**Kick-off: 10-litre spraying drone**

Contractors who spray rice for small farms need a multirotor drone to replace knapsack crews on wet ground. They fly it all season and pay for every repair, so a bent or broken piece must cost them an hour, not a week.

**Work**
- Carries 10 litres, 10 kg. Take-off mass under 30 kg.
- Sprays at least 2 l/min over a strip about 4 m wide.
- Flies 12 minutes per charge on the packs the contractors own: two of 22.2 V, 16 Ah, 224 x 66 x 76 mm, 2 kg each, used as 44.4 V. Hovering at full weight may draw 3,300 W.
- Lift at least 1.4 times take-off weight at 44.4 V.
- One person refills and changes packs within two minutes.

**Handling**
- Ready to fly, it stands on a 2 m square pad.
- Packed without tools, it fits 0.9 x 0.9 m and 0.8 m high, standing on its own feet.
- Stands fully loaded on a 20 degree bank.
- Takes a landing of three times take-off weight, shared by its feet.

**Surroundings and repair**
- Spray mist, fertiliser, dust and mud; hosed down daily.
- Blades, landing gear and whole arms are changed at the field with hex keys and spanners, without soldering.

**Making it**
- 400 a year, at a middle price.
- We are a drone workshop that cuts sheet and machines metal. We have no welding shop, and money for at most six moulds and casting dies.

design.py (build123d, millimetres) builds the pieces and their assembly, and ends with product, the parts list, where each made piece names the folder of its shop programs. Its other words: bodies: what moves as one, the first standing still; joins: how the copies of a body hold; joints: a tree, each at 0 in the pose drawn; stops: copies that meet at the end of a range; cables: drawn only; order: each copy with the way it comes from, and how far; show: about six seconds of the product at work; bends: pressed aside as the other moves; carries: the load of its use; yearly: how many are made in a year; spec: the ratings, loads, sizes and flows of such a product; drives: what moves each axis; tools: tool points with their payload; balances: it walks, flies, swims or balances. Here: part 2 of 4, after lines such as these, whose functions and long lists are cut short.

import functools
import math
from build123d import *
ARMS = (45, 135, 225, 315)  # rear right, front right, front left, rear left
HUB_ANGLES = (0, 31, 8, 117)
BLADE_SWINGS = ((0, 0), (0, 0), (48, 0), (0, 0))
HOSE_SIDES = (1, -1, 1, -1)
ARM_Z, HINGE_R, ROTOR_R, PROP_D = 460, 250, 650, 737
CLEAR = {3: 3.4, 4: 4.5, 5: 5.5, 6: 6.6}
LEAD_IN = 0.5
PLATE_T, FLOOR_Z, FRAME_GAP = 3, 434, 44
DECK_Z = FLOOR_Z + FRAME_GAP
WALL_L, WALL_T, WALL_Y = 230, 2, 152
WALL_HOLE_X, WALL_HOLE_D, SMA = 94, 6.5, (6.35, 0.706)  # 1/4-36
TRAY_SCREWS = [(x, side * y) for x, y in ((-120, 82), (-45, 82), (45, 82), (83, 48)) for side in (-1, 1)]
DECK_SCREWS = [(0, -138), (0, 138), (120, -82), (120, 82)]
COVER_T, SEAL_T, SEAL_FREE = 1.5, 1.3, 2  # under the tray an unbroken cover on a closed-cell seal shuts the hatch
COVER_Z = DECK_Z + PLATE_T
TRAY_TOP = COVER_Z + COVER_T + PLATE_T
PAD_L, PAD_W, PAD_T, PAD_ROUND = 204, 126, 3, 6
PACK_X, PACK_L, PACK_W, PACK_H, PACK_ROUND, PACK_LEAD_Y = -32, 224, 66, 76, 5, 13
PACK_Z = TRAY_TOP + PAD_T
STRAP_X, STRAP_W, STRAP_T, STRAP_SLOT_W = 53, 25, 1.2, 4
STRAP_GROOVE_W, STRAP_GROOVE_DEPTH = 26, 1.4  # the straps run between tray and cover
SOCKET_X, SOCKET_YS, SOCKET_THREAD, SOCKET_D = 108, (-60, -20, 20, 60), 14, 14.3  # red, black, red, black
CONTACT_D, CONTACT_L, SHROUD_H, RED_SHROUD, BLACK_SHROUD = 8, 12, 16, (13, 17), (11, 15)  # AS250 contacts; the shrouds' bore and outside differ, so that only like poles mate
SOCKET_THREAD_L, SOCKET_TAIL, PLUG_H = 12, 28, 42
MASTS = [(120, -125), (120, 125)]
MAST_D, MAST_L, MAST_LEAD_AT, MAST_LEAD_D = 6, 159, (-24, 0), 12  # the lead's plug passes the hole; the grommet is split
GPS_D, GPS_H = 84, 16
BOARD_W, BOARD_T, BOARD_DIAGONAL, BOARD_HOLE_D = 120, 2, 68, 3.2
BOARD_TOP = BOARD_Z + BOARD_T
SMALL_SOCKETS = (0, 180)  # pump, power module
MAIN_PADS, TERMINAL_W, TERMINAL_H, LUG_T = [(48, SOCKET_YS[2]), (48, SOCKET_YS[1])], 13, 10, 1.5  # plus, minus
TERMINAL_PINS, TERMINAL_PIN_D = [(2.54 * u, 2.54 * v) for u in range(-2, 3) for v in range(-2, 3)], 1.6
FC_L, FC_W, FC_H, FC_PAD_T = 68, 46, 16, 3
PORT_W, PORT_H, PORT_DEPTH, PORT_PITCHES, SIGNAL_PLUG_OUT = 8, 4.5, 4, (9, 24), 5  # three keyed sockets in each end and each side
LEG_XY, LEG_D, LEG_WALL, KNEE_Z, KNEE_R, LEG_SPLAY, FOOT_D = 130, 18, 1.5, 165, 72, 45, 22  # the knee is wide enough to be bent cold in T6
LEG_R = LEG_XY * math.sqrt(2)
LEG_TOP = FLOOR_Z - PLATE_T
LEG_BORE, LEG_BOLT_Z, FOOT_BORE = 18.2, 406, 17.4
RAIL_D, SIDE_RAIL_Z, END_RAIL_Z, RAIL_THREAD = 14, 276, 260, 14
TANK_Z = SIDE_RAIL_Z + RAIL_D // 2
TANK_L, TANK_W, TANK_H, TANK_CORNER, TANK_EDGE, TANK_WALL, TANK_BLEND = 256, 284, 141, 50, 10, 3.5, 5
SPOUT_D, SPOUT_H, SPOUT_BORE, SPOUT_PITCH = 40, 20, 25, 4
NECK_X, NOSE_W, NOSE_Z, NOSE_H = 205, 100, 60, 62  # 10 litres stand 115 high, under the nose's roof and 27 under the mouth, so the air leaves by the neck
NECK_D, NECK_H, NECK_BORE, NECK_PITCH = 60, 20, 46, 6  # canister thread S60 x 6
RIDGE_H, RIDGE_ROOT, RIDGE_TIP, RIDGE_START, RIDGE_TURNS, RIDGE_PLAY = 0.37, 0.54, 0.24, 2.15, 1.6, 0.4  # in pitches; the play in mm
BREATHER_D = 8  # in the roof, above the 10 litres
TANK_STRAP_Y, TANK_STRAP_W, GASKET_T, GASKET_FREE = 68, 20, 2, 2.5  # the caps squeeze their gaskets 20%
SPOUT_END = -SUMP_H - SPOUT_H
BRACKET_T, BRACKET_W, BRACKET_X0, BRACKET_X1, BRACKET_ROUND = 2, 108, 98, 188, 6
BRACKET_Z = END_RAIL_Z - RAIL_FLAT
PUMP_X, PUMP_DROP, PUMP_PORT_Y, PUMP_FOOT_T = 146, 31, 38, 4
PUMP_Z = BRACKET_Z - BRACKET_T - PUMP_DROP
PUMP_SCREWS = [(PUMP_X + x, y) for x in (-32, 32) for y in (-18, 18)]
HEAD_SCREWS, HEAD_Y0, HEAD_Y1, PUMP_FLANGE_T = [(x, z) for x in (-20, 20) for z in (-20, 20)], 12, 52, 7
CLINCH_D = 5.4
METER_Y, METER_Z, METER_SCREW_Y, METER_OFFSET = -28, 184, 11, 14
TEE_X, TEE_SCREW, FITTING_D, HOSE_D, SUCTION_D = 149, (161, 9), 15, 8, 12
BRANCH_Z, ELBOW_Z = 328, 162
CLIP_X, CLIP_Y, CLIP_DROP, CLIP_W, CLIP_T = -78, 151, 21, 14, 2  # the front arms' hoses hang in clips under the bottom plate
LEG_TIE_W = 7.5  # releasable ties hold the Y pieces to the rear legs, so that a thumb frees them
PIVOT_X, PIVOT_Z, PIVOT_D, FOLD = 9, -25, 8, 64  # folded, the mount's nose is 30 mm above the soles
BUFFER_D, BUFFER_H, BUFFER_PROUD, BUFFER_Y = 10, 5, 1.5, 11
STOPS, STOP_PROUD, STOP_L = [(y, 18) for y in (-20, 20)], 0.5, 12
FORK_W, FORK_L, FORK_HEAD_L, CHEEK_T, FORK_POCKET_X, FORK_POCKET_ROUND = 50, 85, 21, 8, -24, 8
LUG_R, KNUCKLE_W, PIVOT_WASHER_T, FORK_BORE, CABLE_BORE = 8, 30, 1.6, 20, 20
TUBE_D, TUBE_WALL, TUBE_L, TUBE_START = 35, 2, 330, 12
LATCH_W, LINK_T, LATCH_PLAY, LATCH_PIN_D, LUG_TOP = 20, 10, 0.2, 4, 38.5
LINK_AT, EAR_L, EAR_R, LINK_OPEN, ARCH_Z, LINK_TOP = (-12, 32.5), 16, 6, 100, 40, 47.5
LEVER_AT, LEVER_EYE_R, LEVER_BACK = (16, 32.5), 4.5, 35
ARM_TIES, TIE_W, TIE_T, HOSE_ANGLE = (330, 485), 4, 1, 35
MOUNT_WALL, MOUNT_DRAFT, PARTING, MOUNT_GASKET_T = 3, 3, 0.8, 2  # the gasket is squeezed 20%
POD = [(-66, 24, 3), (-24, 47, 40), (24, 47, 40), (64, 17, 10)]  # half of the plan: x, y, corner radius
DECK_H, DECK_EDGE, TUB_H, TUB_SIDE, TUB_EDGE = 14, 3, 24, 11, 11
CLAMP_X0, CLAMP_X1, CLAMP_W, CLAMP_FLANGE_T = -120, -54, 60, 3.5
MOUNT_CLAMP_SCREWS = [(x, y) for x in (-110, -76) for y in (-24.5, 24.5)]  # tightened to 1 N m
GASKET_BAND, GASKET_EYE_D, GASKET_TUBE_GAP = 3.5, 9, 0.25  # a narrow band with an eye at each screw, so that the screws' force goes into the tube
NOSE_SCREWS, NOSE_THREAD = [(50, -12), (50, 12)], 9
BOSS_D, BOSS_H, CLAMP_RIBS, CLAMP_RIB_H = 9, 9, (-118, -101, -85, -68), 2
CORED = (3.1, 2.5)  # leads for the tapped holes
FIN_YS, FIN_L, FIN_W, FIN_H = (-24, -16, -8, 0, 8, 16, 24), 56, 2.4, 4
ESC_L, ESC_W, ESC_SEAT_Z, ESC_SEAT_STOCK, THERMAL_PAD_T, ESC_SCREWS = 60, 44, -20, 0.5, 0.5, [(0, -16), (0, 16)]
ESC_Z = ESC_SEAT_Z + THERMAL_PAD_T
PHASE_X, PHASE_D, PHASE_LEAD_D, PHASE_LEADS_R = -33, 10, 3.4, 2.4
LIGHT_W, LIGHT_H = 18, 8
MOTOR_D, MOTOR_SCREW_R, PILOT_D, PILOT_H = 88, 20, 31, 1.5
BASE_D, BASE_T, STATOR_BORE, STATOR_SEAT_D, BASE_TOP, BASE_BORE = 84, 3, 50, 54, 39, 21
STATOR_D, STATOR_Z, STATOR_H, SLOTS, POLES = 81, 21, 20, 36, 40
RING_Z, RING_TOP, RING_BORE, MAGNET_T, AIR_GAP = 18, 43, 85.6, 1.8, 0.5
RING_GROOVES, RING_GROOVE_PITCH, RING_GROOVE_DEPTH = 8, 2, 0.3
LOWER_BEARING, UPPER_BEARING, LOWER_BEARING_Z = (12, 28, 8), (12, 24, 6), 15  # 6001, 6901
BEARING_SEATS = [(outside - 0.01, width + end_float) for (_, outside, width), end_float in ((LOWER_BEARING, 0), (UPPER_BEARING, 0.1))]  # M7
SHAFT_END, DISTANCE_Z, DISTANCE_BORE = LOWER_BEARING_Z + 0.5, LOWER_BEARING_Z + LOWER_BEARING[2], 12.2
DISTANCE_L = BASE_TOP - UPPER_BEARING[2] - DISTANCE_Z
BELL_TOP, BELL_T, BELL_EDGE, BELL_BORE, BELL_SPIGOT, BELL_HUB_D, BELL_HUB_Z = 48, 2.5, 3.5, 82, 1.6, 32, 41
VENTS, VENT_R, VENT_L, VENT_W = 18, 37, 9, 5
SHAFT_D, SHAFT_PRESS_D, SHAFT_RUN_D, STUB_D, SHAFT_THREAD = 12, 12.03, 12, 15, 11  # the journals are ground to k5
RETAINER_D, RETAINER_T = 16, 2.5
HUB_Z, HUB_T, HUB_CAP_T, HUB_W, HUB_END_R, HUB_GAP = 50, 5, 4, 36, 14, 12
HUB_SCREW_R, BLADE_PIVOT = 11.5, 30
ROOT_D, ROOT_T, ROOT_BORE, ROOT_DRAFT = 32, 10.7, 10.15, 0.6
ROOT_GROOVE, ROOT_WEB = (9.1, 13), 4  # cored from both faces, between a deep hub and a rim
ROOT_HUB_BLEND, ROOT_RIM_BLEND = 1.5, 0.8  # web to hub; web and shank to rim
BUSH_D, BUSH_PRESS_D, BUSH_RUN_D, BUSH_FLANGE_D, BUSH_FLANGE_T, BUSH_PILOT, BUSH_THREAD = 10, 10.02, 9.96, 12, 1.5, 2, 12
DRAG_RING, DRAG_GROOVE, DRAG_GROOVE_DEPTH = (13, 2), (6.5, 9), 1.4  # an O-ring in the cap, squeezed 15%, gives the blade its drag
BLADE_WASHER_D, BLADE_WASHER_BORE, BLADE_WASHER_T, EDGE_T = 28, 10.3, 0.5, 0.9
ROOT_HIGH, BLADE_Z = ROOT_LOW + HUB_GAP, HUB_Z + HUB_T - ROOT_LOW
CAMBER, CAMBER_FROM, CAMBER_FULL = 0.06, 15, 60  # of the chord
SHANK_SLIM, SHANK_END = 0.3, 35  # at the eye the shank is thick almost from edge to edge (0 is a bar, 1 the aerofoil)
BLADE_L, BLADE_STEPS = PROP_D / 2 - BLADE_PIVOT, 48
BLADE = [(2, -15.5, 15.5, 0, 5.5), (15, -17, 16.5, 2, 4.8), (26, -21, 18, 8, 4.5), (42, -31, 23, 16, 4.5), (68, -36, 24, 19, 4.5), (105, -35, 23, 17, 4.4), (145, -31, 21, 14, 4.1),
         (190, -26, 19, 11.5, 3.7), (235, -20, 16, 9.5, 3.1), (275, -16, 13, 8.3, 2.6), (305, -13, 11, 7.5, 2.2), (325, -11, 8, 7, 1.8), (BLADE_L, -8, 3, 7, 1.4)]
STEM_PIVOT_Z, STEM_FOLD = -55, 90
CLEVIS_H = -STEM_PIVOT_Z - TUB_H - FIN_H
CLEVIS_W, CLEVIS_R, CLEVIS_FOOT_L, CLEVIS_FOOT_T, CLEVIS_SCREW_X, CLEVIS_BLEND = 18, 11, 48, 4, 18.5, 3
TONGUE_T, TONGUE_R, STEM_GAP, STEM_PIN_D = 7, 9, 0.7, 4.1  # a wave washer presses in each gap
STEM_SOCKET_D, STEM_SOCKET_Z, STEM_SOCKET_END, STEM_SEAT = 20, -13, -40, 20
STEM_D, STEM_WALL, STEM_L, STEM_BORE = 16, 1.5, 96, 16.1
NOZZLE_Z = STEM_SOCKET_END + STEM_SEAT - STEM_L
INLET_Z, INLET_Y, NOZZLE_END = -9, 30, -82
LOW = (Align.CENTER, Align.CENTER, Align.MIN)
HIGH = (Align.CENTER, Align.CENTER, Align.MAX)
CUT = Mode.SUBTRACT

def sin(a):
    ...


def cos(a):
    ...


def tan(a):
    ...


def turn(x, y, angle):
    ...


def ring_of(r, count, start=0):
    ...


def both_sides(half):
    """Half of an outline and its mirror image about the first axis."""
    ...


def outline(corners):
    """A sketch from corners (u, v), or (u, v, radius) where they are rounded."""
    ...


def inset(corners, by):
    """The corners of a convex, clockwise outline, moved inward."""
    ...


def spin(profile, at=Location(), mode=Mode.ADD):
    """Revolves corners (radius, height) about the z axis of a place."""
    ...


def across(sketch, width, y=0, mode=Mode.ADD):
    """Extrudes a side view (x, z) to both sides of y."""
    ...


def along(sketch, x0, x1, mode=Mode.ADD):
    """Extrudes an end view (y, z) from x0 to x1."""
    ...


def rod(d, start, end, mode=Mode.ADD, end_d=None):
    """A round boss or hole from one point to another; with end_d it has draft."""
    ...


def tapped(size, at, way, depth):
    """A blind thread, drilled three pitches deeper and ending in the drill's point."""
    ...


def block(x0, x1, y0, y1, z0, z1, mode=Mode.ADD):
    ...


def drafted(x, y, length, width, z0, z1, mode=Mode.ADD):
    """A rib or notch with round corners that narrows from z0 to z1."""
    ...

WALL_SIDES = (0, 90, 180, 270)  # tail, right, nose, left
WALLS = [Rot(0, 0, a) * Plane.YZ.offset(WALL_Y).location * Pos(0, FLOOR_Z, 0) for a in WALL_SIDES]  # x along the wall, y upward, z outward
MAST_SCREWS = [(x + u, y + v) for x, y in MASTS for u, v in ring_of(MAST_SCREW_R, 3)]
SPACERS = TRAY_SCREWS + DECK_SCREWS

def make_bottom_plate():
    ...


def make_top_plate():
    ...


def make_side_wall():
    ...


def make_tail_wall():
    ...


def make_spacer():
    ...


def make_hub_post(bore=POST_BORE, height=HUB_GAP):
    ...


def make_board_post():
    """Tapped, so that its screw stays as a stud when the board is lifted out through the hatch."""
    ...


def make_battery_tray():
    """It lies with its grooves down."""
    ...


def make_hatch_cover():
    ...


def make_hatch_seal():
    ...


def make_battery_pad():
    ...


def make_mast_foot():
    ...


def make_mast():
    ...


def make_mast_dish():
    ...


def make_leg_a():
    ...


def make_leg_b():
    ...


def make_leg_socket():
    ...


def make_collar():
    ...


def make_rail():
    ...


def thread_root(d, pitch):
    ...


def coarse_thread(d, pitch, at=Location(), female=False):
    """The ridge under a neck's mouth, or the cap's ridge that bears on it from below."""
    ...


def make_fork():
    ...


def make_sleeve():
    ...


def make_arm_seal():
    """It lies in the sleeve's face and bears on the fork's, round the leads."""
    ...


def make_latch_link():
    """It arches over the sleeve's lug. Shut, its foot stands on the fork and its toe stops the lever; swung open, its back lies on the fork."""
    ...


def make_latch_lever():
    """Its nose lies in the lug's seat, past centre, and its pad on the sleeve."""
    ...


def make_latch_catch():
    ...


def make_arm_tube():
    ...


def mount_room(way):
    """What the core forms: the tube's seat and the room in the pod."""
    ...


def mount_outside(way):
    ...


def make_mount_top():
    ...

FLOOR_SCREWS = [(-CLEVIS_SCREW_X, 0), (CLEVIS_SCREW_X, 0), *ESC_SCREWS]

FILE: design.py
def mount_bottom_casting():
    floor = -TUB_H + 1
    with BuildPart() as part:
        add(mount_outside(-1))
        add(mount_room(-1), mode=CUT)
        for y in FIN_YS:
            drafted(0, y, FIN_L - abs(y), FIN_W, floor, -TUB_H - FIN_H)
        drafted(0, 0, ESC_L + 1, ESC_W + 1, floor, ESC_SEAT_Z + ESC_SEAT_STOCK)
        for x, y in FLOOR_SCREWS:
            rod(BOSS_D, (x, y, floor), (x, y, -TUB_H - FIN_H), end_d=BOSS_D - 0.5)
            for z in (ESC_SEAT_Z + ESC_SEAT_STOCK, -TUB_H - FIN_H):
                rod(CORED[0], (x, y, z), (x, y, -TUB_H), CUT, CORED[1])
        for x, y in NOSE_SCREWS:
            rod(BOSS_D + 0.8, (x, y, -TUB_H + MOUNT_WALL - 0.2), (x, y, -PARTING), end_d=BOSS_D - 0.8)
        for x, y in NOSE_SCREWS + MOUNT_CLAMP_SCREWS:
            rod(CORED[0], (x, y, -PARTING), (x, y, -BOSS_H), CUT, CORED[1])
        drafted(POD[-1][0], 0, 12, LIGHT_W, 0, -LIGHT_H, CUT)
    return part.part


def make_mount_bottom():
    with BuildPart() as part:
        add(mount_bottom_casting())
        block(-ESC_L / 2 - 1, ESC_L / 2 + 1, -ESC_W / 2 - 1, ESC_W / 2 + 1, ESC_SEAT_Z, ESC_SEAT_Z + 2 * ESC_SEAT_STOCK, CUT)
        for x, y in FLOOR_SCREWS:
            rod(4, (x, y, -TUB_H - FIN_H), (x, y, ESC_SEAT_Z), CUT)
        for x, y in NOSE_SCREWS:
            tapped(4, (x, y, -PARTING), (0, 0, -1), NOSE_THREAD)
        for x, y in MOUNT_CLAMP_SCREWS:
            rod(4, (x, y, 0), (x, y, -TUBE_D), CUT)
    return part.part


def make_mount_gasket():
    inner = TUBE_D / 2 + GASKET_TUBE_GAP
    with BuildPart() as part:
        with BuildSketch():
            add(outline(both_sides(POD)))
            add(outline(both_sides([(CLAMP_X0, inner + GASKET_BAND), (CLAMP_X1, inner + GASKET_BAND)])))
            for x, y in MOUNT_CLAMP_SCREWS:
                with Locations((x, y / 2)):
                    SlotCenterToCenter(abs(y), GASKET_EYE_D, 90)
            add(outline(inset(both_sides(POD), GASKET_BAND)), mode=CUT)
            with Locations((CLAMP_X0, 0)):
                Rectangle(2 * (CLAMP_X1 - CLAMP_X0), 2 * inner, mode=CUT)
            with Locations(*MOUNT_CLAMP_SCREWS):
                Circle(CLEAR[4] / 2, mode=CUT)
        extrude(amount=MOUNT_GASKET_T / 2, both=True)
    return part.part


def make_thermal_pad():
    with BuildPart() as part:
        with BuildSketch():
            RectangleRounded(ESC_L, ESC_W, 2)
            with Locations(*ESC_SCREWS):
                Circle(CLEAR[4] / 2, mode=CUT)
        extrude(amount=THERMAL_PAD_T)
    return part.part


# ======== Motor and propeller

def make_motor_base():
    (lower_d, lower_w), (upper_d, upper_w), c = *BEARING_SEATS, 0.3
    pilot, seat, low = PILOT_D / 2, STATOR_BORE / 2 - 0.03, DECK_H - PILOT_H
    outside = [(pilot - c, low), (pilot, low + c), (pilot, DECK_H), (BASE_D / 2, DECK_H), (BASE_D / 2, DECK_H + BASE_T), (STATOR_SEAT_D / 2, DECK_H + BASE_T), (STATOR_SEAT_D / 2, STATOR_Z), (seat, STATOR_Z), (seat, BASE_TOP - LEAD_IN), (seat - LEAD_IN, BASE_TOP)]
    inside = [(upper_d / 2 + c, BASE_TOP), (upper_d / 2, BASE_TOP - c), (upper_d / 2, BASE_TOP - upper_w), (BASE_BORE / 2, BASE_TOP - upper_w), (BASE_BORE / 2, LOWER_BEARING_Z + lower_w), (lower_d / 2, LOWER_BEARING_Z + lower_w), (lower_d / 2, low + c), (lower_d / 2 + c, low)]
    with BuildPart() as part:
        spin(outside + inside)
        for x, y in ring_of(MOTOR_SCREW_R, 4, 45):
            tapped(4, (x, y, DECK_H), (0, 0, 1), 10)
        with Locations((PHASE_X, 0)):
            Hole(PHASE_D / 2)
    return part.part


def make_bell():
    r, hub, under, spigot = MOTOR_D / 2, BELL_HUB_D / 2, BELL_TOP - BELL_T, RING_BORE / 2 - 0.03
    profile = [(SHAFT_D / 2, BASE_TOP), (STUB_D / 2, BASE_TOP), (STUB_D / 2, BELL_HUB_Z), (hub, BELL_HUB_Z), (hub, under), (BELL_BORE / 2, under), (BELL_BORE / 2, RING_TOP - BELL_SPIGOT), (spigot, RING_TOP - BELL_SPIGOT),
               (spigot, RING_TOP), (r, RING_TOP), (r, BELL_TOP - BELL_EDGE), (r - BELL_EDGE, BELL_TOP), (hub, BELL_TOP), (hub, HUB_Z), (SHAFT_D / 2 + LEAD_IN, HUB_Z), (SHAFT_D / 2, HUB_Z - LEAD_IN)]
    with BuildPart() as part:
        spin(profile)
        with BuildSketch():
            with PolarLocations(VENT_R, VENTS):
                SlotOverall(VENT_L, VENT_W, 90)
        extrude(amount=HUB_Z, mode=CUT)
        with PolarLocations(HUB_SCREW_R, 4, 45):
            Hole(3 / 2)
    return part.part


def make_motor_shaft():
    low, top, run, press, stub = SHAFT_END, HUB_Z + HUB_T, SHAFT_RUN_D / 2, SHAFT_PRESS_D / 2, STUB_D / 2 - 0.02
    with BuildPart() as part:
        spin([(0, low), (run - LEAD_IN, low), (run, low + LEAD_IN), (run, BASE_TOP + 0.5), (press, BASE_TOP + 1.5), (press, HUB_Z), (stub, HUB_Z), (stub, top - LEAD_IN), (stub - LEAD_IN, top), (0, top)])
        tapped(5, (0, 0, low), (0, 0, 1), SHAFT_THREAD)
    return part.part


def make_distance_ring():
    """The retainer's screw clamps both inner rings and the bell through it."""
    with BuildPart() as part:
        Cylinder(STUB_D / 2, DISTANCE_L, align=LOW)
        chamfer(part.edges().filter_by(GeomType.CIRCLE), 0.3)
        Hole(DISTANCE_BORE / 2)
    return part.part


def make_retainer():
    with BuildPart() as part:
        Cylinder(RETAINER_D / 2, RETAINER_T, align=HIGH)
        chamfer(part.edges().filter_by(GeomType.CIRCLE), 0.3)
        Hole(CLEAR[5] / 2)
    return part.part


BLADE_PIVOTS = [(BLADE_PIVOT, 0), (-BLADE_PIVOT, 0)]
HUB_SCREWS = ring_of(HUB_SCREW_R, 4, 45)


def hub_sketch():
    lean = math.degrees(math.asin((HUB_W / 2 - HUB_END_R) / BLADE_PIVOT))
    peak, end = HUB_W / 2 / cos(lean), BLADE_PIVOT + HUB_END_R
    with BuildSketch() as plate:
        add(outline(both_sides([(-end, peak - end * tan(lean), HUB_END_R), (0, peak, HUB_W / 2), (end, peak - end * tan(lean), HUB_END_R)])))
        with Locations(*HUB_SCREWS):
            Circle(CLEAR[3] / 2, mode=CUT)
    return plate.sketch


def make_hub():
    with BuildPart() as part:
        extrude(hub_sketch(), HUB_T)
        Hole(STUB_D / 2)
        with Locations(*BLADE_PIVOTS):
            Hole(BUSH_D / 2)
    return part.part


def make_hub_cap():
    inner, outer = DRAG_GROOVE
    with BuildPart() as part:
        extrude(hub_sketch(), HUB_CAP_T)
        for x, y in BLADE_PIVOTS:
            rod(CLEAR[5], (x, y, 0), (x, y, HUB_CAP_T), CUT)
            rod(BUSH_D, (x, y, 0), (x, y, BUSH_PILOT), CUT)
            spin([(inner, 0), (outer, 0), (outer, DRAG_GROOVE_DEPTH), (inner, DRAG_GROOVE_DEPTH)], Pos(x, y, 0), CUT)
    return part.part


def make_blade_bush():
    """From the hub's underside, into which it is pressed up to its flange; the bolt draws the cap on to its end."""
    flange, press, run, top = BUSH_FLANGE_D / 2, BUSH_PRESS_D / 2, BUSH_RUN_D / 2, HUB_T + HUB_GAP + BUSH_PILOT
    with BuildPart() as part:
        spin([(0, -BUSH_FLANGE_T), (flange, -BUSH_FLANGE_T), (flange, 0), (press, 0), (press, HUB_T - LEAD_IN), (run, HUB_T), (run, top - 0.3), (run - 0.3, top), (0, top)])
        tapped(5, (0, 0, top), (0, 0, -1), BUSH_THREAD)
    return part.part


def make_blade_washer():
    with BuildPart() as part:
        Cylinder(BLADE_WASHER_D / 2, BLADE_WASHER_T, align=LOW)
        Hole(BLADE_WASHER_BORE / 2)
    return part.part


def aerofoil(x, trailing, leading, angle, thick, hand):
    """A section of the blade; the thickest place is a third of the chord behind the leading edge."""
    bow = 4 * CAMBER * (leading - trailing) * min(max(x - CAMBER_FROM, 0) / (CAMBER_FULL - CAMBER_FROM), 1)
    slim = SHANK_SLIM + (1 - SHANK_SLIM) * min(max(x - CAMBER_FROM, 0) / (SHANK_END - CAMBER_FROM), 1)
    shape = ((0, 0), (0.04, 0.42), (0.14, 0.8), (0.33, 1), (0.55, 0.85), (0.78, 0.48), (1, 0))
    faces = [[Vector(x, hand * (y := leading + (trailing - leading) * s), y * tan(angle) + bow * s * (1 - s) + way * (EDGE_T + h ** slim * (thick - EDGE_T)) / 2) for s, h in shape] for way in (1, -1)]
    curves = [Edge.make_spline(points, parameters=[math.sqrt(s) + s for s, _ in shape]) for points in faces]
    return Face(Wire([curves[0], Edge.make_line(faces[0][-1], faces[1][-1]), curves[1], Edge.make_line(faces[1][0], faces[0][0])]))


def blade_row(x):
    """The blade's sizes at any station, on fair curves through its rows that never overshoot them."""
    rates = [[(v - u) / (b[0] - a[0]) for u, v in zip(a, b)] for a, b in zip(BLADE, BLADE[1:])]
    slopes = [rates[0], *([2 * p * q / (p + q) if p * q > 0 else 0 for p, q in zip(a, b)] for a, b in zip(rates, rates[1:])), rates[-1]]
    k = sum(row[0] < x for row in BLADE[1:-1])
    step = BLADE[k + 1][0] - BLADE[k][0]
    t = (x - BLADE[k][0]) / step
    return [u + (v - u) * t * t * (3 - 2 * t) + step * t * (1 - t) * (p * (1 - t) - q * t) for u, v, p, q in zip(BLADE[k], BLADE[k + 1], slopes[k], slopes[k + 1])]


def wing(hand):
    start = BLADE[0][0]
    return Solid.make_loft([aerofoil(*blade_row(start + (BLADE_L - start) * k / BLADE_STEPS), hand).outer_wire() for k in range(BLADE_STEPS + 1)])


@functools.cache
def blade(hand):
    r, lean, half, (inner, outer) = ROOT_D / 2, ROOT_T / 2 * tan(ROOT_DRAFT), ROOT_T / 2, ROOT_GROOVE
    with BuildPart() as part:
        add(wing(hand))
        spin([(0, -half), (r - lean, -half), (r, 0), (r - lean, half), (0, half)])
        fillet([e for e in part.edges().filter_by(GeomType.BSPLINE) if e.length > 2 * EDGE_T and e.bounding_box().max.X < ROOT_D], ROOT_RIM_BLEND)
        spin([(0, -half), (ROOT_BORE / 2 + lean, -half), (ROOT_BORE / 2, 0), (ROOT_BORE / 2 + lean, half), (0, half)], mode=CUT)
        for way in (-1, 1):
            spin([(inner - 0.1, way * half), (inner, way * ROOT_WEB / 2, ROOT_HUB_BLEND), (outer, way * ROOT_WEB / 2, ROOT_RIM_BLEND), (outer + 0.1, way * half)], mode=CUT)
    return part.part


def make_blade_ccw():
    return blade(1)


def make_blade_cw():
    return blade(-1)


# ======== Drop stem

def make_clevis():
    foot, under = CLEVIS_FOOT_L / 2, CLEVIS_H - CLEVIS_FOOT_T
    half = [(CLEVIS_H, foot), (under, foot, 1), (under, CLEVIS_R, CLEVIS_BLEND), (-CLEVIS_R, CLEVIS_R, CLEVIS_R)]
    gap = TONGUE_T + 2 * STEM_GAP
    with BuildPart() as part:
        across(outline([(x, z, *r) for z, x, *r in both_sides(half)]), CLEVIS_W)
        block(-foot, foot, -gap / 2, gap / 2, -CLEVIS_R, TONGUE_R, CUT)
        rod(STEM_PIN_D, (0, -CLEVIS_W, 0), (0, CLEVIS_W, 0), CUT)
        with GridLocations(2 * CLEVIS_SCREW_X, 0, 2, 1):
            Hole(CLEAR[4] / 2)
    return part.part


def make_stem_knuckle():
    """The tongue's square corner stops it hanging down, its inner flank stops it folded."""
    r, bore, t = STEM_SOCKET_D / 2, STEM_BORE / 2, TONGUE_R - 0.02
    with BuildPart() as part:
        spin([(0, STEM_SOCKET_Z), (r, STEM_SOCKET_Z), (r, STEM_SOCKET_END + LEAD_IN), (r - LEAD_IN, STEM_SOCKET_END), (bore + LEAD_IN, STEM_SOCKET_END), (bore, STEM_SOCKET_END + LEAD_IN), (bore, STEM_SOCKET_END + STEM_SEAT), (0, STEM_SOCKET_END + STEM_SEAT)])
        across(outline([(-t, STEM_SOCKET_Z), (t, STEM_SOCKET_Z), (t, t, 0.5), (-t, t, t)]), TONGUE_T)
        rod(STEM_PIN_D, (0, -CLEVIS_W, 0), (0, CLEVIS_W, 0), CUT)
    return part.part


def make_stem():
    with BuildPart() as part:
        Cylinder(STEM_D / 2, STEM_L, align=LOW)
        Hole(STEM_D / 2 - STEM_WALL)
    return part.part


# ======== Standard parts

def screw(d, length, head, key, recess):
    """head: its corners (radius, height) from the bearing face up."""
    tip = 0.12 * d
    with BuildPart() as part:
        spin([(0, -length), (d / 2 - tip, -length), (d / 2, tip - length), (d / 2, 0), *head, (0, head[-1][1])])
        with BuildSketch(Plane.XY.offset(head[-1][1])):
            RegularPolygon(key / 2, 6, major_radius=False)
        extrude(amount=-recess, mode=CUT)
    return part.part


def make_button_screw(d, length):  # ISO 7380
    r, h = {3: 2.85, 4: 3.8, 5: 4.75, 6: 5.25}[d], 0.55 * d
    return screw(d, length, [(r, 0), (r, 0.15 * h), (0.72 * r, 0.75 * h, 0.7 * d), (0.42 * r, h)], {3: 2, 4: 2.5, 5: 3, 6: 4}[d], 0.6 * h)


def make_cap_screw(d, length):  # ISO 4762
    r = {3: 2.75, 4: 3.5, 5: 4.25}[d]
    return screw(d, length, [(r, 0), (r, 0.9 * d), (0.9 * r, d)], {3: 2.5, 4: 3, 5: 4}[d], 0.55 * d)


def make_shoulder_screw(d, length, thread, tail):  # after ISO 7379
    r, h = d * 0.85, d * 0.75
    with BuildPart() as part:
        add(screw(thread, length + tail, [(r, 0), (r, 0.9 * h), (0.9 * r, h)], d / 2, 0.55 * h))
        rod(d - 0.04, (0, 0, 0), (0, 0, -length))
    return part.part


def make_nut(d, flats, hexagon, height=0):  # ISO 10511, or without its collar ISO 4035
    with BuildPart() as part:
        with BuildSketch():
            RegularPolygon(flats / 2, 6, major_radius=False)
        extrude(amount=hexagon)
        if height:
            rod(0.94 * flats, (0, 0, hexagon), (0, 0, height), end_d=0.8 * flats)
        Hole(d / 2)
    return part.part


def make_ring(bore, outside, height):
    with BuildPart() as part:
        Cylinder(outside / 2, height, align=LOW)
        Hole(bore / 2)
    return part.part


def make_o_ring(bore, cord):
    with BuildPart() as part:
        Torus((bore + cord) / 2, cord / 2)
    return part.part


def make_set_screw(d, length):  # ISO 4026
    with BuildPart() as part:
        spin([(0, -length), (0.38 * d, -length), (d / 2, 0.12 * d - length), (d / 2, 0), (0, 0)])
        with BuildSketch():
            RegularPolygon(d / 4, 6, major_radius=False)
        extrude(amount=-0.6 * d, mode=CUT)
    return part.part


def make_clinch_nut():
    with BuildPart() as part:
        spin([(2, -0.9), (CLINCH_D / 2, -0.9), (CLINCH_D / 2, 0), (3.95, 0), (3.95, 2), (2, 2)])
    return part.part


def make_tie(big, small, width=TIE_W):
    """A cable tie round two things that lie side by side, the small one toward +x."""
    gap = (big + small) / 2

    def hull(grow):
        lean = math.degrees(math.asin((big - small) / 2 / gap))
        a, b = big / 2 + grow, small / 2 + grow
        return outline(both_sides([(-a, a / cos(lean) + a * tan(lean), a), (gap + b, a / cos(lean) - (gap + b) * tan(lean), b)]))

    with BuildPart() as part:
        extrude(hull(TIE_T), width / 2, both=True)
        with Locations((gap + small / 2 + 2.5, 0)):
            Box(4, 5, width + 1)
        extrude(hull(0), width, both=True, mode=CUT)
    return part.part


# ======== Bought units

def make_stator():
    yoke, coil, shoe = STATOR_BORE / 2 + 5, 8, STATOR_D / 2
    with BuildPart() as part:
        with BuildSketch(Plane.XY.offset(STATOR_Z)):
            Circle(yoke)
            with PolarLocations(0, SLOTS):
                add(outline(both_sides([(yoke - 1, 1.2), (shoe - 1.6, 1.2), (shoe - 1, 2.8), (shoe - 0.1, 2.8)])))
            Circle(STATOR_BORE / 2, mode=CUT)
        extrude(amount=STATOR_H)
        with BuildSketch(Plane.YZ.offset(yoke + 0.5)):
            with Locations((0, STATOR_Z + STATOR_H / 2)):
                SlotOverall(STATOR_H + 6, 4.8, 90)
        winding = extrude(amount=coil, mode=Mode.PRIVATE)
        with PolarLocations(0, SLOTS):
            add(winding)
    return part.part


def make_magnet_ring():
    with BuildPart() as part:
        with BuildSketch(Plane.XY.offset(RING_Z)):
            Circle(MOTOR_D / 2)
            Circle(RING_BORE / 2, mode=CUT)
        extrude(amount=RING_TOP - RING_Z)
        for k in range(RING_GROOVES):
            r, z = MOTOR_D / 2, (RING_Z + RING_TOP + (2 * k + 1 - RING_GROOVES) * RING_GROOVE_PITCH) / 2
            spin([(r, z - RING_GROOVE_PITCH / 4), (r, z + RING_GROOVE_PITCH / 4), (r - RING_GROOVE_DEPTH, z)], mode=CUT)
        with BuildSketch(Plane.XY.offset(STATOR_Z)):
            with PolarLocations(STATOR_D / 2 + AIR_GAP + MAGNET_T / 2, POLES):
                Rectangle(MAGNET_T, 5.4)
        extrude(amount=STATOR_H)
    return part.part


ESC_BACK, ESC_FRONT, ESC_BOARD_Z, ESC_LEAD_Z = -39, ESC_L / 2, ESC_Z + 3.5, ESC_Z + 8
ESC_TOP, PHASE_SOCKET_X, LIGHT_LEAD_Y = ESC_BOARD_Z + 1.6, 4, -15


def make_speed_controller():
    """A heat spreader, two rows of transistors, the board, its capacitors, its terminals and the motor's socket."""
    half, top = ESC_W / 2, ESC_TOP
    with BuildPart() as part:
        block(-ESC_FRONT, ESC_FRONT, -half, half, ESC_Z, ESC_Z + 2)
        with Locations((0, 0, ESC_Z + 2)), GridLocations(36, 30, 2, 2), GridLocations(8, 0, 3, 1):
            Box(6, 8, 1.5, align=LOW)
        block(ESC_BACK, ESC_FRONT, -half, half, ESC_BOARD_Z, top)
        for y in (-16, 16):
            rod(10, (-29, y, top + 4.8), (-7, y, top + 4.8))
            block(ESC_BACK, ESC_BACK + 8, 0.6 * y - 3, 0.6 * y + 3, top, top + 6)
        block(ESC_BACK, ESC_BACK + 8, -3, 3, top, top + 4)
        block(-26, -16, -5, 5, top, top + 1.4)
        block(ESC_FRONT - 5, ESC_FRONT, LIGHT_LEAD_Y - 3, LIGHT_LEAD_Y + 3, top, top + 5)
        add(Pos(PHASE_SOCKET_X, 0, top) * make_board_socket(*MR60))
        for x, y in ESC_SCREWS:
            rod(CLEAR[4], (x, y, ESC_Z), (x, y, top), CUT)
            rod(9, (x, y, ESC_Z + 2), (x, y, top), CUT)
    return part.part


def make_navigation_light():
    half = LIGHT_W / 2 - LIGHT_H * tan(MOUNT_DRAFT)
    with BuildPart() as part:
        extrude(outline(both_sides([(-8, half), (4, half, 3.5)])), LIGHT_H - PARTING)
    return part.part


def make_nozzle_body():
    """From the floor of the stem's socket. The push-in inlet points to +y, the anti-drip valve to -y."""
    with BuildPart() as part:
        spin([(0, NOZZLE_END), (8, NOZZLE_END), (8, -64), (10, -64), (10, -36), (11, -36), (11, 16), (STEM_BORE / 2, 16), (STEM_BORE / 2, 0), (0, 0)])
        spin([(0, -26), (11, -26), (12, -25), (12, -16), (9, -16), (9, 16), (FITTING_D / 2, 16), (FITTING_D / 2, INLET_Y), (0, INLET_Y)], Pos(0, 0, INLET_Z) * Rot(-90, 0, 0))
        rod(HOSE_D, (0, INLET_Y, INLET_Z), (0, INLET_Y - 12, INLET_Z), CUT)
        rod(5, (0, INLET_Y, INLET_Z), (0, -12, INLET_Z), CUT)
        rod(6, (0, 0, INLET_Z), (0, 0, NOZZLE_END), CUT)
    return part.part


def make_nozzle_cap():
    with BuildPart() as part:
        spin([(8, 18), (16.5, 18, 3), (16.5, -8, 3), (12, -14), (5, -14), (5, -4), (8, -4)])
        for side in (-1, 1):
            across(outline([(side * 15, 14), (side * 21, 12, 2), (side * 21, -3, 2), (side * 15, -5)]), 6)
    return part.part


def make_nozzle_tip():
    with BuildPart() as part:
        spin([(0.6, -22), (4.9, -22, 3), (4.9, -4), (7.9, -4), (7.9, 0), (3, 0), (3, -17), (0.6, -19)])
        along(outline([(-1, -22.5), (1, -22.5), (0, -19.5)]), -5, 5, CUT)
    return part.part


def make_buffer():
    with BuildPart() as part:
        Cylinder(BUFFER_D / 2, BUFFER_H, align=LOW)
        fillet(part.edges().sort_by(Axis.Z)[0], 1)
    return part.part


def make_foot():
    with BuildPart() as part:
        spin([(0, -FOOT_D / 2), (FOOT_D / 2, -FOOT_D / 2, FOOT_D / 2 - 0.5), (FOOT_D / 2, 14), (LEG_D / 2 + 1, 16), (FOOT_BORE / 2, 16), (FOOT_BORE / 2, 0), (0, 0)])
    return part.part


def screw_cap(d, pitch, ribs):
    """A ribbed cap whose gasket lies on z = 0."""
    inside, outside, depth = d / 2 + RIDGE_PLAY, d / 2 + 4, 2.9 * pitch
    with BuildPart() as part:
        spin([(0, GASKET_T), (inside, GASKET_T), (inside, -depth), (outside, -depth), (outside, GASKET_T + 3, 2.5), (0, GASKET_T + 3)])
        with Locations((0, 0, -depth)), PolarLocations(outside, ribs):
            Box(2, 3, depth + 2, align=LOW)
        coarse_thread(d, pitch, female=True)
    return part.part


def make_filler_cap():
    with BuildPart() as part:
        add(screw_cap(NECK_D, NECK_PITCH, 14))
        Hole(0.75)
    return part.part


def make_outlet_cap():
    with BuildPart() as part:
        add(screw_cap(SPOUT_D, SPOUT_PITCH, 10))
        rod(22, (0, 0, GASKET_T), (0, 0, 10))
        Hole(13.2 / 2)  # G 1/4
    return part.part


def make_strainer():
    flange = thread_root(SPOUT_D, SPOUT_PITCH)
    with BuildPart() as part:
        spin([(10, -GASKET_T), (flange, -GASKET_T), (flange, GASKET_FREE - GASKET_T), (11, GASKET_FREE - GASKET_T), (11, 30), (0, 30), (0, 29), (10, 29)])
        for z in (8, 16, 24):
            for way in (0, 90):
                rod(5, (*turn(-12, 0, way), z), (*turn(12, 0, way), z), CUT)
    return part.part


OUTLET_Z = TANK_Z + SPOUT_END - 10


def make_outlet_elbow():
    """From the face of the outlet cap."""
    low = ELBOW_Z - OUTLET_Z
    with BuildPart() as part:
        spin([(0, 8), (6.6, 8), (6.6, 0), (10.5, 0), (10.5, low - 11, 8), (0, low - 11)])
        rod(20, (0, 0, low), (30, 0, low))
        rod(9, (0, 0, 8), (0, 0, low - 5), CUT)
        rod(9, (0, 0, low), (30, 0, low), CUT)
        rod(SUCTION_D, (16, 0, low), (30, 0, low), CUT)
    return part.part


def make_breather():
    r = BREATHER_D / 2
    with BuildPart() as part:
        spin([(r - 1, -8), (r - 0.3, -8), (r + 0.4, -TANK_WALL - 0.4), (r, -TANK_WALL - 0.4), (r, 0), (7, 0), (7, 5, 2), (1, 5), (1, 2), (r - 1, 2)])
    return part.part


PUMP_SQUARE = [(26, 26, 10), (-26, 26, 10), (-26, -26, 10), (26, -26, 10)]


def make_pump_case():
    """The pump's axis is y; its feet point up."""
    with BuildPart() as part:
        spin([(0, -62), (25.5, -62, 6), (25.5, HEAD_Y0), (0, HEAD_Y0)], Rot(-90, 0, 0))
        across(outline(PUMP_SQUARE), PUMP_FLANGE_T, HEAD_Y0 - PUMP_FLANGE_T / 2)
        spin([(0, HEAD_Y0), (23, HEAD_Y0), (23, -54), (3, -54), (3, -59), (0, -59)], Rot(-90, 0, 0), CUT)
        for x, z in HEAD_SCREWS:
            rod(3, (x, HEAD_Y0, z), (x, HEAD_Y0 - PUMP_FLANGE_T, z), CUT)
        for y in (-18, 18):
            block(-38, 38, y - 5, y + 5, PUMP_DROP - PUMP_FOOT_T, PUMP_DROP)
        block(-12, 12, -20, 10, 23.5, PUMP_DROP - 3)
        block(-10, 10, 0, 20, 26.2, PUMP_DROP - 2.5)
        with Locations(*[(x - PUMP_X, y) for x, y in PUMP_SCREWS]):
            Hole(CLEAR[4] / 2)
    return part.part


def make_pump_head():
    with BuildPart() as part:
        across(outline(PUMP_SQUARE), HEAD_Y1 - HEAD_Y0, (HEAD_Y0 + HEAD_Y1) / 2)
        rod(34, (0, HEAD_Y1, 0), (0, 61, 0))
        for x, z in HEAD_SCREWS:
            rod(CLEAR[3], (x, HEAD_Y0, z), (x, HEAD_Y1, z), CUT)
        rod(20, (-40, PUMP_PORT_Y, 0), (0, PUMP_PORT_Y, 0))
        rod(FITTING_D + 1, (0, PUMP_PORT_Y, 0), (52, PUMP_PORT_Y, 0))
        rod(FITTING_D, (43, PUMP_PORT_Y, 0), (43, PUMP_PORT_Y, -22))
        rod(6, (0, 12, 0), (0, 17, 0), CUT)
        rod(6, (-40, PUMP_PORT_Y, 0), (46, PUMP_PORT_Y, 0), CUT)
        rod(SUCTION_D, (-40, PUMP_PORT_Y, 0), (-28, PUMP_PORT_Y, 0), CUT)
        rod(5, (43, PUMP_PORT_Y, 0), (43, PUMP_PORT_Y, -22), CUT)
        rod(HOSE_D, (43, PUMP_PORT_Y, -10), (43, PUMP_PORT_Y, -22), CUT)
    return part.part


def make_pump_rotor():
    with BuildPart() as part:
        spin([(0, -58.9), (2.97, -58.9), (2.97, -50), (21, -50), (21, -16), (2.97, -16), (2.97, 16.9), (0, 16.9)], Rot(-90, 0, 0))
        rod(18, (1.5, -4, 0), (1.5, 6, 0))
    return part.part


def push_in(mouth, root):
    """A push-in socket for the 8 mm hose, open to its root."""
    mouth, root = Vector(mouth), Vector(root)
    rod(5.5, mouth, root, CUT)
    rod(HOSE_D, mouth, mouth + (root - mouth).normalized() * 11, CUT)


def make_flow_meter():
    """From the middle of its back, which looks to +x."""
    x = -METER_OFFSET
    with BuildPart() as part:
        rod(32, (0, 0, 0), (-26, 0, 0))
        rod(FITTING_D, (x, -30, 0), (x, 30, 0))
        for y in (-1, 1):
            push_in((x, 30 * y, 0), (x, 0, 0))
            rod(3, (0, y * METER_SCREW_Y, 0), (-8, y * METER_SCREW_Y, 0), CUT)
    return part.part


def make_tee():
    r, boss = FITTING_D / 2, (TEE_SCREW[0] - TEE_X, TEE_SCREW[1])
    with BuildPart() as part:
        rod(FITTING_D - 0.6, (0, -23, 0), (0, 23, 0))
        rod(FITTING_D - 1, (0, 0, 0), (24, 0, 0))
        block(-3, boss[0] + 4, -3, boss[1] + 4, -r, 1)
        for mouth in ((0, -23, 0), (0, 23, 0), (24, 0, 0)):
            push_in(mouth, (0, 0, 0))
        rod(3, (*boss, -r), (*boss, 1), CUT)
    return part.part


def make_branch():
    """A Y piece, from its inlet up."""
    r = FITTING_D / 2
    with BuildPart() as part:
        rod(FITTING_D, (0, 0, 0), (0, 0, 18))
        with BuildSketch(Plane.XY.offset(18)):
            SlotCenterToCenter(FITTING_D, FITTING_D)
        extrude(amount=26)
        push_in((0, 0, 0), (0, 0, 24))
        rod(5, (-r, 0, 24), (r, 0, 24), CUT)
        for x in (-r, r):
            push_in((x, 0, 44), (x, 0, 21))
    return part.part


def make_tank_strap():
    """Its sewn eyes lie round the end rails; a cam buckle at the tail draws it tight."""
    def band(grow):
        x, low, top = TANK_L / 2 + grow, END_RAIL_Z - TANK_Z, TANK_H + grow
        return outline([(x, low), (x, top, TANK_EDGE + grow), (-x, top, TANK_EDGE + grow), (-x, low)])

    eyes = [(x, END_RAIL_Z - TANK_Z) for x in (-LEG_XY, LEG_XY)]
    with BuildPart() as part:
        with BuildSketch(Plane.XZ):
            add(band(STRAP_T))
            add(band(0), mode=CUT)
            with Locations(*eyes):
                Circle(RAIL_D / 2 + STRAP_T)
                Circle(RAIL_D / 2, mode=CUT)
        extrude(amount=TANK_STRAP_W / 2, both=True)
        with Locations((TANK_L / 2 + STRAP_T, 0, NOSE_Z / 2)):
            Box(5, TANK_STRAP_W + 3, 26, align=(Align.MIN, Align.CENTER, Align.CENTER))
    return part.part

def make_pack():
    with BuildPart() as part:
        Box(PACK_L, PACK_W, PACK_H, align=LOW)
        fillet(part.edges(), PACK_ROUND)
    return part.part


def make_balance_plug():
    with BuildPart() as part:
        block(0, 7, -10, 10, 0, 14)
        with Locations((3.5, 0, 0)), GridLocations(0, 2.5, 1, 7):
            Box(2, 1.5, 4, align=LOW, mode=CUT)
    return part.part


def make_pack_strap():
    def band(grow):
        y, low, top = PACK_W + grow, STRAP_GROOVE_DEPTH - PLATE_T - PAD_T - grow, PACK_H + grow
        return outline([(y, low, 1 + grow), (y, top, PACK_ROUND + grow), (-y, top, PACK_ROUND + grow), (-y, low, 1 + grow)])

    face = -PACK_W - STRAP_T
    with BuildPart() as part:
        along(band(STRAP_T), -STRAP_W / 2, STRAP_W / 2)
        along(band(0), -STRAP_W, STRAP_W, CUT)
        with BuildSketch(Plane.XZ.offset(-face)):
            with Locations((0, 42)):
                RectangleRounded(STRAP_W + 7, 20, 3)
                Rectangle(STRAP_W + 1, 13, mode=CUT)
        extrude(amount=3)
    return part.part


def deck_socket(nose):
    """nose: its corners above the flange. The lead leaves the tail sideways."""
    r = SOCKET_THREAD / 2
    with BuildPart() as part:
        spin([(0, -SOCKET_TAIL), (r - 1, -SOCKET_TAIL, 2), (r - 1, -SOCKET_THREAD_L), (r, -SOCKET_THREAD_L), (r, 0), (r + 2.5, 0), (r + 2.5, 2), *nose])
    return part.part


def pack_plug(nose):
    """nose: its corners below the ribbed grip."""
    r = RED_SHROUD[1] / 2
    ribs = [(r - dip, z + rise) for z in range(SHROUD_H + 4, PLUG_H - 10, 3) for dip, rise in ((0, 0), (0.5, 0.5), (0, 1))]
    with BuildPart() as part:
        spin([*nose, (r, SHROUD_H), *ribs, (r, PLUG_H - 10), (r - 2, PLUG_H - 7), (r - 2.5, PLUG_H), (0, PLUG_H)])
    return part.part


def make_red_socket():
    """A pin deep in a cup."""
    (bore, outside), pin = (d / 2 for d in RED_SHROUD), CONTACT_D / 2
    return deck_socket([(outside, 2), (outside, SHROUD_H), (bore + 0.1, SHROUD_H), (bore + 0.1, 2), (pin, 2), (pin, 2 + CONTACT_L, 1.5), (0, 2 + CONTACT_L)])


def make_red_plug():
    """The pack's plus is a sleeve, insulated all round."""
    pin = CONTACT_D / 2
    return pack_plug([(0, SHROUD_H), (pin, SHROUD_H), (pin, 2), (RED_SHROUD[0] / 2, 2), (RED_SHROUD[0] / 2, SHROUD_H)])


def make_black_socket():
    post, pin = BLACK_SHROUD[0] / 2, CONTACT_D / 2
    return deck_socket([(post, 2), (post, SHROUD_H), (pin, SHROUD_H), (pin, 2), (0, 2)])


def make_black_plug():
    """The pack's minus is a pin deep in a shroud."""
    (bore, outside), pin = (d / 2 for d in BLACK_SHROUD), CONTACT_D / 2
    return pack_plug([(0, SHROUD_H - CONTACT_L), (pin, SHROUD_H - CONTACT_L, 1.5), (pin, SHROUD_H), (bore + 0.1, SHROUD_H), (bore + 0.1, 2), (outside, 2), (outside, SHROUD_H)])


def make_terminal():
    with BuildPart() as part:
        Box(TERMINAL_W, TERMINAL_W, TERMINAL_H, align=LOW)
        rod(6, (0, 0, 1), (0, 0, TERMINAL_H), CUT)
        with Locations(*TERMINAL_PINS):
            Box(1.1, 1.1, BOARD_T + 1.5, align=HIGH)
    return part.part


LUG_W, LUG_BARREL, LUG_BARREL_D = 12, (10, 22), 9


def make_cable_lug():
    start, end = LUG_BARREL
    with BuildPart() as part:
        extrude(outline(both_sides([(-LUG_W / 2, LUG_W / 2, LUG_W / 2), (start - 3, LUG_W / 2), (start + 2, LUG_BARREL_D / 4)])), LUG_T)
        rod(LUG_BARREL_D, (start, 0, LUG_BARREL_D / 2), (end, 0, LUG_BARREL_D / 2))
        Hole(CLEAR[6] / 2)
    return part.part


XT60, XT30, MR60 = (16, 8, 16), (10, 5, 11), (21, 8, 14)  # width, height, length


def keyed(width, height, z):
    cut = height / 3
    return outline([(-width / 2, z), (width / 2 - cut, z), (width / 2, z + cut), (width / 2, z + height - cut), (width / 2 - cut, z + height), (-width / 2, z + height)])


def make_board_socket(width, height, length):
    """It lies on the board; its keyed nose ends at x = 0."""
    with BuildPart() as part:
        block(-length, -length / 2, -width / 2, width / 2, 0, height)
        along(keyed(width - 1.96, height - 1.96, 0.98), -length / 2, 0)
    return part.part


def make_board_plug(width, height, length):
    with BuildPart() as part:
        along(keyed(width, height, 0), -length / 2, 0.8 * length)
        along(keyed(width - 2, height - 2, 1), -length / 2, 0, CUT)
    return part.part


def make_module(length, width, height):
    """A cased unit with a row of sockets in each end."""
    with BuildPart() as part:
        with BuildSketch():
            RectangleRounded(length, width, 3)
        extrude(amount=height)
        chamfer(part.edges().group_by(Axis.Z)[-1], 1)
        with Locations((0, 0, height / 2)), GridLocations(length, width / 4, 2, 3):
            Box(2, width / 5, height / 3, mode=CUT)
    return part.part


# The controller's sockets, each looking along its own x: tail, right, nose and left, three each
PORTS = [Rot(0, 0, a) * Pos(half, k * pitch, FC_H / 2) for a, half, pitch in zip(WALL_SIDES, (FC_L / 2, FC_W / 2) * 2, PORT_PITCHES * 2) for k in (-1, 0, 1)]


def make_flight_controller():
    with BuildPart() as part:
        with BuildSketch():
            RectangleRounded(FC_L, FC_W, 3)
        extrude(amount=FC_H)
        chamfer(part.edges().group_by(Axis.Z)[-1], 1)
        for port in PORTS:
            extrude(port * (Plane.YZ * keyed(PORT_W, PORT_H, -PORT_H / 2)), PORT_DEPTH, both=True, mode=CUT)
    return part.part


def make_signal_plug():
    with BuildPart() as part:
        along(keyed(PORT_W + 0.04, PORT_H + 0.04, -PORT_H / 2 - 0.02), -PORT_DEPTH, SIGNAL_PLUG_OUT)
        block(1, SIGNAL_PLUG_OUT, -2, 1, PORT_H / 2, PORT_H / 2 + 1)
    return part.part


def make_hose_clip():
    """It hangs from its pad; the hose runs along x and snaps in from below."""
    r = HOSE_D / 2
    with BuildPart() as part:
        Box(CLIP_W, CLIP_W, CLIP_T, align=HIGH)
        Box(6, 3, CLIP_DROP, align=HIGH)
        rod(HOSE_D + 3, (-4, 0, -CLIP_DROP), (4, 0, -CLIP_DROP))
        rod(HOSE_D + 0.2, (-CLIP_W, 0, -CLIP_DROP), (CLIP_W, 0, -CLIP_DROP), CUT)
        block(-CLIP_W, CLIP_W, 1 - r, r - 1, -CLIP_DROP - HOSE_D, -CLIP_DROP, CUT)
    return part.part


def make_status_light():
    with BuildPart() as part:
        with BuildSketch():
            RectangleRounded(28, 28, 4)
        extrude(amount=8)
        spin([(0, 8), (5, 8), (5, 11, 2.9), (0, 11)])
    return part.part


def make_gps():
    r = GPS_D / 2
    with BuildPart() as part:
        spin([(0, 0), (r - 5, 0), (r, 3, 2), (r, 9, 3), (r - 14, 12), (r - 18, GPS_H, 4), (0, GPS_H)])
    return part.part


def make_antenna():
    """From the outside of the wall: its SMA thread points to +z, the whip hangs toward -y."""
    elbow, slant = Vector(0, 0, -37), Vector(0, -cos(6), sin(6))
    with BuildPart() as part:
        spin([(0, 8), (SMA[0] / 2, 8), (SMA[0] / 2, 0), (5.5, 0), (5.5, -43, 3), (0, -43)])
        spin([(0, 0), (5, 0), (5, 95), (4, 100), (3.2, 178, 2.5), (0, 178)], Plane(elbow, z_dir=slant).location)
    return part.part


def make_grommet(d, bore):
    r = d / 2
    with BuildPart() as part:
        spin([(bore / 2, -1.5), (r, -1.5), (r + 0.8, 0), (r, 0), (r, PLATE_T), (r + 2, PLATE_T), (r + 2, PLATE_T + 1.5), (bore / 2, PLATE_T + 1.5)])
        block(0, d, -0.1, 0.1, -PLATE_T, 2 * PLATE_T, CUT)
    return part.part


def make_phase_grommet():
    """It shuts the way from the open motor into the controller's room."""
    r, length = 1.05 * PHASE_D / 2, MOUNT_WALL + BASE_T
    with BuildPart() as part:
        spin([(0, -1), (r + 1.5, -1), (r + 1.5, 0), (r, 0), (r, length - LEAD_IN), (r - LEAD_IN, length), (0, length)])
        with PolarLocations(PHASE_LEADS_R, 3):
            Hole(PHASE_LEAD_D / 2)
    return part.part


# ======== Places

FLIP, FROM_Y, FROM_X = Rot(180, 0, 0), Rot(-90, 0, 0), Rot(0, 90, 0)
TO_Y, TO_X = Rot(90, 0, 0), Rot(0, -90, 0)
DECK_TOP = DECK_Z + PLATE_T
SPOKES = [Pos(0, 0, ARM_Z) * Rot(0, 0, a) for a in ARMS]
HINGES = [s * Pos(HINGE_R, 0, 0) for s in SPOKES]
PODS = [s * Pos(ROTOR_R, 0, 0) for s in SPOKES]
HUBS = [p * Rot(0, 0, h - a) for p, h, a in zip(PODS, HUB_ANGLES, ARMS)]
ROOTS = [[h * Rot(0, 0, 180 * j) * Pos(BLADE_PIVOT, 0, BLADE_Z) * Rot(0, 0, swings[j]) for j in (0, 1)] for h, swings in zip(HUBS, BLADE_SWINGS)]
STEMS = [p * Pos(0, 0, STEM_PIVOT_Z) for p in PODS]
NOZZLES = [s * Pos(0, 0, NOZZLE_Z) * Rot(0, 0, 90 - 90 * side) for s, side in zip(STEMS, HOSE_SIDES)]
LEGS = [Rot(0, 0, a) * Pos(LEG_R, 0, LEG_TOP) for a in ARMS]
CORNERS = [(x * LEG_XY, y * LEG_XY) for x, y in ((1, 1), (-1, 1), (-1, -1), (1, -1))]
LATCH_PINS = [h * Pos(x, 0, z) for h in HINGES for x, z in (LINK_AT, LEVER_AT)]
PIVOTS = [h * Pos(PIVOT_X, 0, PIVOT_Z) for h in HINGES]
ARM_SOCKETS = [Rot(0, 0, a) * Pos(BOARD_DIAGONAL, 0, BOARD_TOP) for a in ARMS]
AUX_SOCKETS = [Rot(0, 0, a) * Pos(BOARD_W / 2, 0, BOARD_TOP) for a in SMALL_SOCKETS]
DECK_SOCKETS = [Pos(SOCKET_X, y, DECK_TOP) for y in SOCKET_YS]
TERMINALS = [Pos(x, y, BOARD_TOP) for x, y in MAIN_PADS]
PACKS = [Pos(PACK_X, side * PACK_W / 2, PACK_Z) for side in (-1, 1)]
BRANCH_Y = LEG_XY + (LEG_D + FITTING_D) / 2
TANK, PUMP, METER = Pos(0, 0, TANK_Z), Pos(PUMP_X, 0, PUMP_Z), Pos(BRACKET_X0, METER_Y, METER_Z)
TEE = Pos(TEE_X, 0, BRACKET_Z + FITTING_D / 2)
ANTENNA = WALLS[0] * Pos(-WALL_HOLE_X, FRAME_GAP / 2, WALL_T / 2) * Rot(0, 180, 0)
STATUS = WALLS[0] * Pos(WALL_HOLE_X, FRAME_GAP / 2, WALL_T / 2)
FC_Z = BOARD_TOP + FC_PAD_T
PLUGGED = {name: Pos(0, 0, FC_Z) * port for name, port in zip(("meter", "pump", "status", "arm 1", "right mast", "arm 2", "receiver", None, "power", "arm 3", "left mast", "arm 4"), PORTS) if name}
CLIPS = [Pos(CLIP_X, side * CLIP_Y, LEG_TOP) for side in (1, -1)]
TIPS = [n * Pos(0, 0, NOZZLE_END) * Rot(0, 0, 90 - a) for n, a in zip(NOZZLES, ARMS)]  # each cap clamps its tip with the fan across the line of flight
PIVOT_GRIP, LATCH_GRIP = FORK_W + 0.2, LATCH_W + 0.2

if __name__ == "__main__":
    spacer, post, side_wall, tail_wall, leg_a, leg_b, rail = make_spacer(), make_hub_post(), make_side_wall(), make_tail_wall(), make_leg_a(), make_leg_b(), make_rail()
    leg_socket, collar, foot, fork, sleeve, link, lever, tube = make_leg_socket(), make_collar(), make_foot(), make_fork(), make_sleeve(), make_latch_link(), make_latch_lever(), make_arm_tube()
    mount_top, mount_bottom, gasket, controller, light = make_mount_top(), make_mount_bottom(), make_mount_gasket(), make_speed_controller(), make_navigation_light()
    base, stator, magnets, bell, shaft, retainer = make_motor_base(), make_stator(), make_magnet_ring(), make_bell(), make_motor_shaft(), make_retainer()
    lower_inner, lower_outer, upper_inner, upper_outer = make_ring(12, 17.1, 8), make_ring(17.7, 28, 8), make_ring(12, 15.8, 6), make_ring(16.4, 24, 6)
    hub, hub_cap, bush, blade_washer, blade_cw, blade_ccw = make_hub(), make_hub_cap(), make_blade_bush(), make_blade_washer(), make_blade_cw(), make_blade_ccw()
    clevis, knuckle, stem, nozzle_body, nozzle_cap, nozzle_tip = make_clevis(), make_stem_knuckle(), make_stem(), make_nozzle_body(), make_nozzle_cap(), make_nozzle_tip()
    mast_foot, mast, dish, gps, pack, pack_strap, tank_strap = make_mast_foot(), make_mast(), make_mast_dish(), make_gps(), make_pack(), make_pack_strap(), make_tank_strap()
    red_socket, black_socket, red_plug, black_plug, terminal, cable_lug = make_red_socket(), make_black_socket(), make_red_plug(), make_black_plug(), make_terminal(), make_cable_lug()
    balance_plug, signal_plug, phase_plug, branch, hose_clip, clinch_nut = make_balance_plug(), make_signal_plug(), make_board_plug(*MR60), make_branch(), make_hose_clip(), make_clinch_nut()
    catch, buffer, thermal_pad, arm_seal = make_latch_catch(), make_buffer(), make_thermal_pad(), make_arm_seal()
    xt60_socket, xt60_plug, xt30_socket, xt30_plug = make_board_socket(*XT60), make_board_plug(*XT60), make_board_socket(*XT30), make_board_plug(*XT30)
    arm_tie, leg_tie = make_tie(TUBE_D, HOSE_D), make_tie(LEG_D, FITTING_D, LEG_TIE_W)
    pivot_pin, latch_pin = make_shoulder_screw(PIVOT_D, PIVOT_GRIP, 6, 11), make_shoulder_screw(LATCH_PIN_D, LATCH_GRIP, 3, 7)
    pivot_washer, stem_washer = make_ring(8.4, 16, PIVOT_WASHER_T), make_ring(4.3, 9, 0.5)
    nut3, nut4, nut6, stop_nut = make_nut(3, 5.5, 2.4, 4), make_nut(4, 7, 3.2, 5), make_nut(6, 10, 5.2, 7), make_nut(5, 8, 2.5)
    drag_ring, distance_ring, stop_screw, lead_grommet, phase_grommet = make_o_ring(*DRAG_RING), make_distance_ring(), make_set_screw(5, STOP_L), make_grommet(MAST_LEAD_D, 3), make_phase_grommet()
    board_post, socket_nut = make_board_post(), make_nut(SOCKET_THREAD, 21, 7)
    button, cap = functools.cache(make_button_screw), functools.cache(make_cap_screw)
    assembly = Compound(children=[
        Pos(0, 0, LEG_TOP) * make_bottom_plate(),  # Bottom plate-1
        Pos(0, 0, DECK_Z) * make_top_plate(),  # Top plate-1
        *[w * side_wall for w in WALLS[1:]],  # Side wall
        WALLS[0] * tail_wall,  # Tail wall-1
        *[Pos(x, y, FLOOR_Z) * spacer for x, y in SPACERS],  # Spacer
        *[Pos(x, y, LEG_TOP) * FLIP * button(3, 10) for x, y in SPACERS],  # Spacer screw
        *[Pos(x, y, DECK_TOP) * button(3, 10) for x, y in DECK_SCREWS],  # Deck screw
        Pos(0, 0, DECK_TOP - SEAL_T) * make_hatch_seal(),  # Hatch seal-1
        Pos(0, 0, COVER_Z) * make_hatch_cover(),  # Hatch cover-1
        Pos(0, 0, TRAY_TOP) * FLIP * make_battery_tray(),  # Battery tray-1
        *[Pos(x, y, TRAY_TOP) * button(3, 14) for x, y in TRAY_SCREWS],  # Tray screw
        Pos(PACK_X, 0, TRAY_TOP) * make_battery_pad(),  # Battery pad-1
        *[p * pack for p in PACKS],  # Pack
        *[p * Pos(PACK_L / 2, 0, 30) * balance_plug for p in PACKS],  # Balance plug
        *[Pos(x, 0, PACK_Z) * pack_strap for x in (-STRAP_X, STRAP_X)],  # Pack strap
        *[p * red_socket for p in DECK_SOCKETS[0::2]],  # Red socket
        *[p * black_socket for p in DECK_SOCKETS[1::2]],  # Black socket
        *[p * Pos(0, 0, -PLATE_T) * FLIP * socket_nut for p in DECK_SOCKETS],  # Socket nut
        *[p * red_plug for p in DECK_SOCKETS[0::2]],  # Red plug
        *[p * black_plug for p in DECK_SOCKETS[1::2]],  # Black plug
        *[Pos(x, y, DECK_TOP) * mast_foot for x, y in MASTS],  # Mast foot
        *[Pos(x, y, DECK_Z) * FLIP * button(3, 8) for x, y in MAST_SCREWS],  # Mast screw
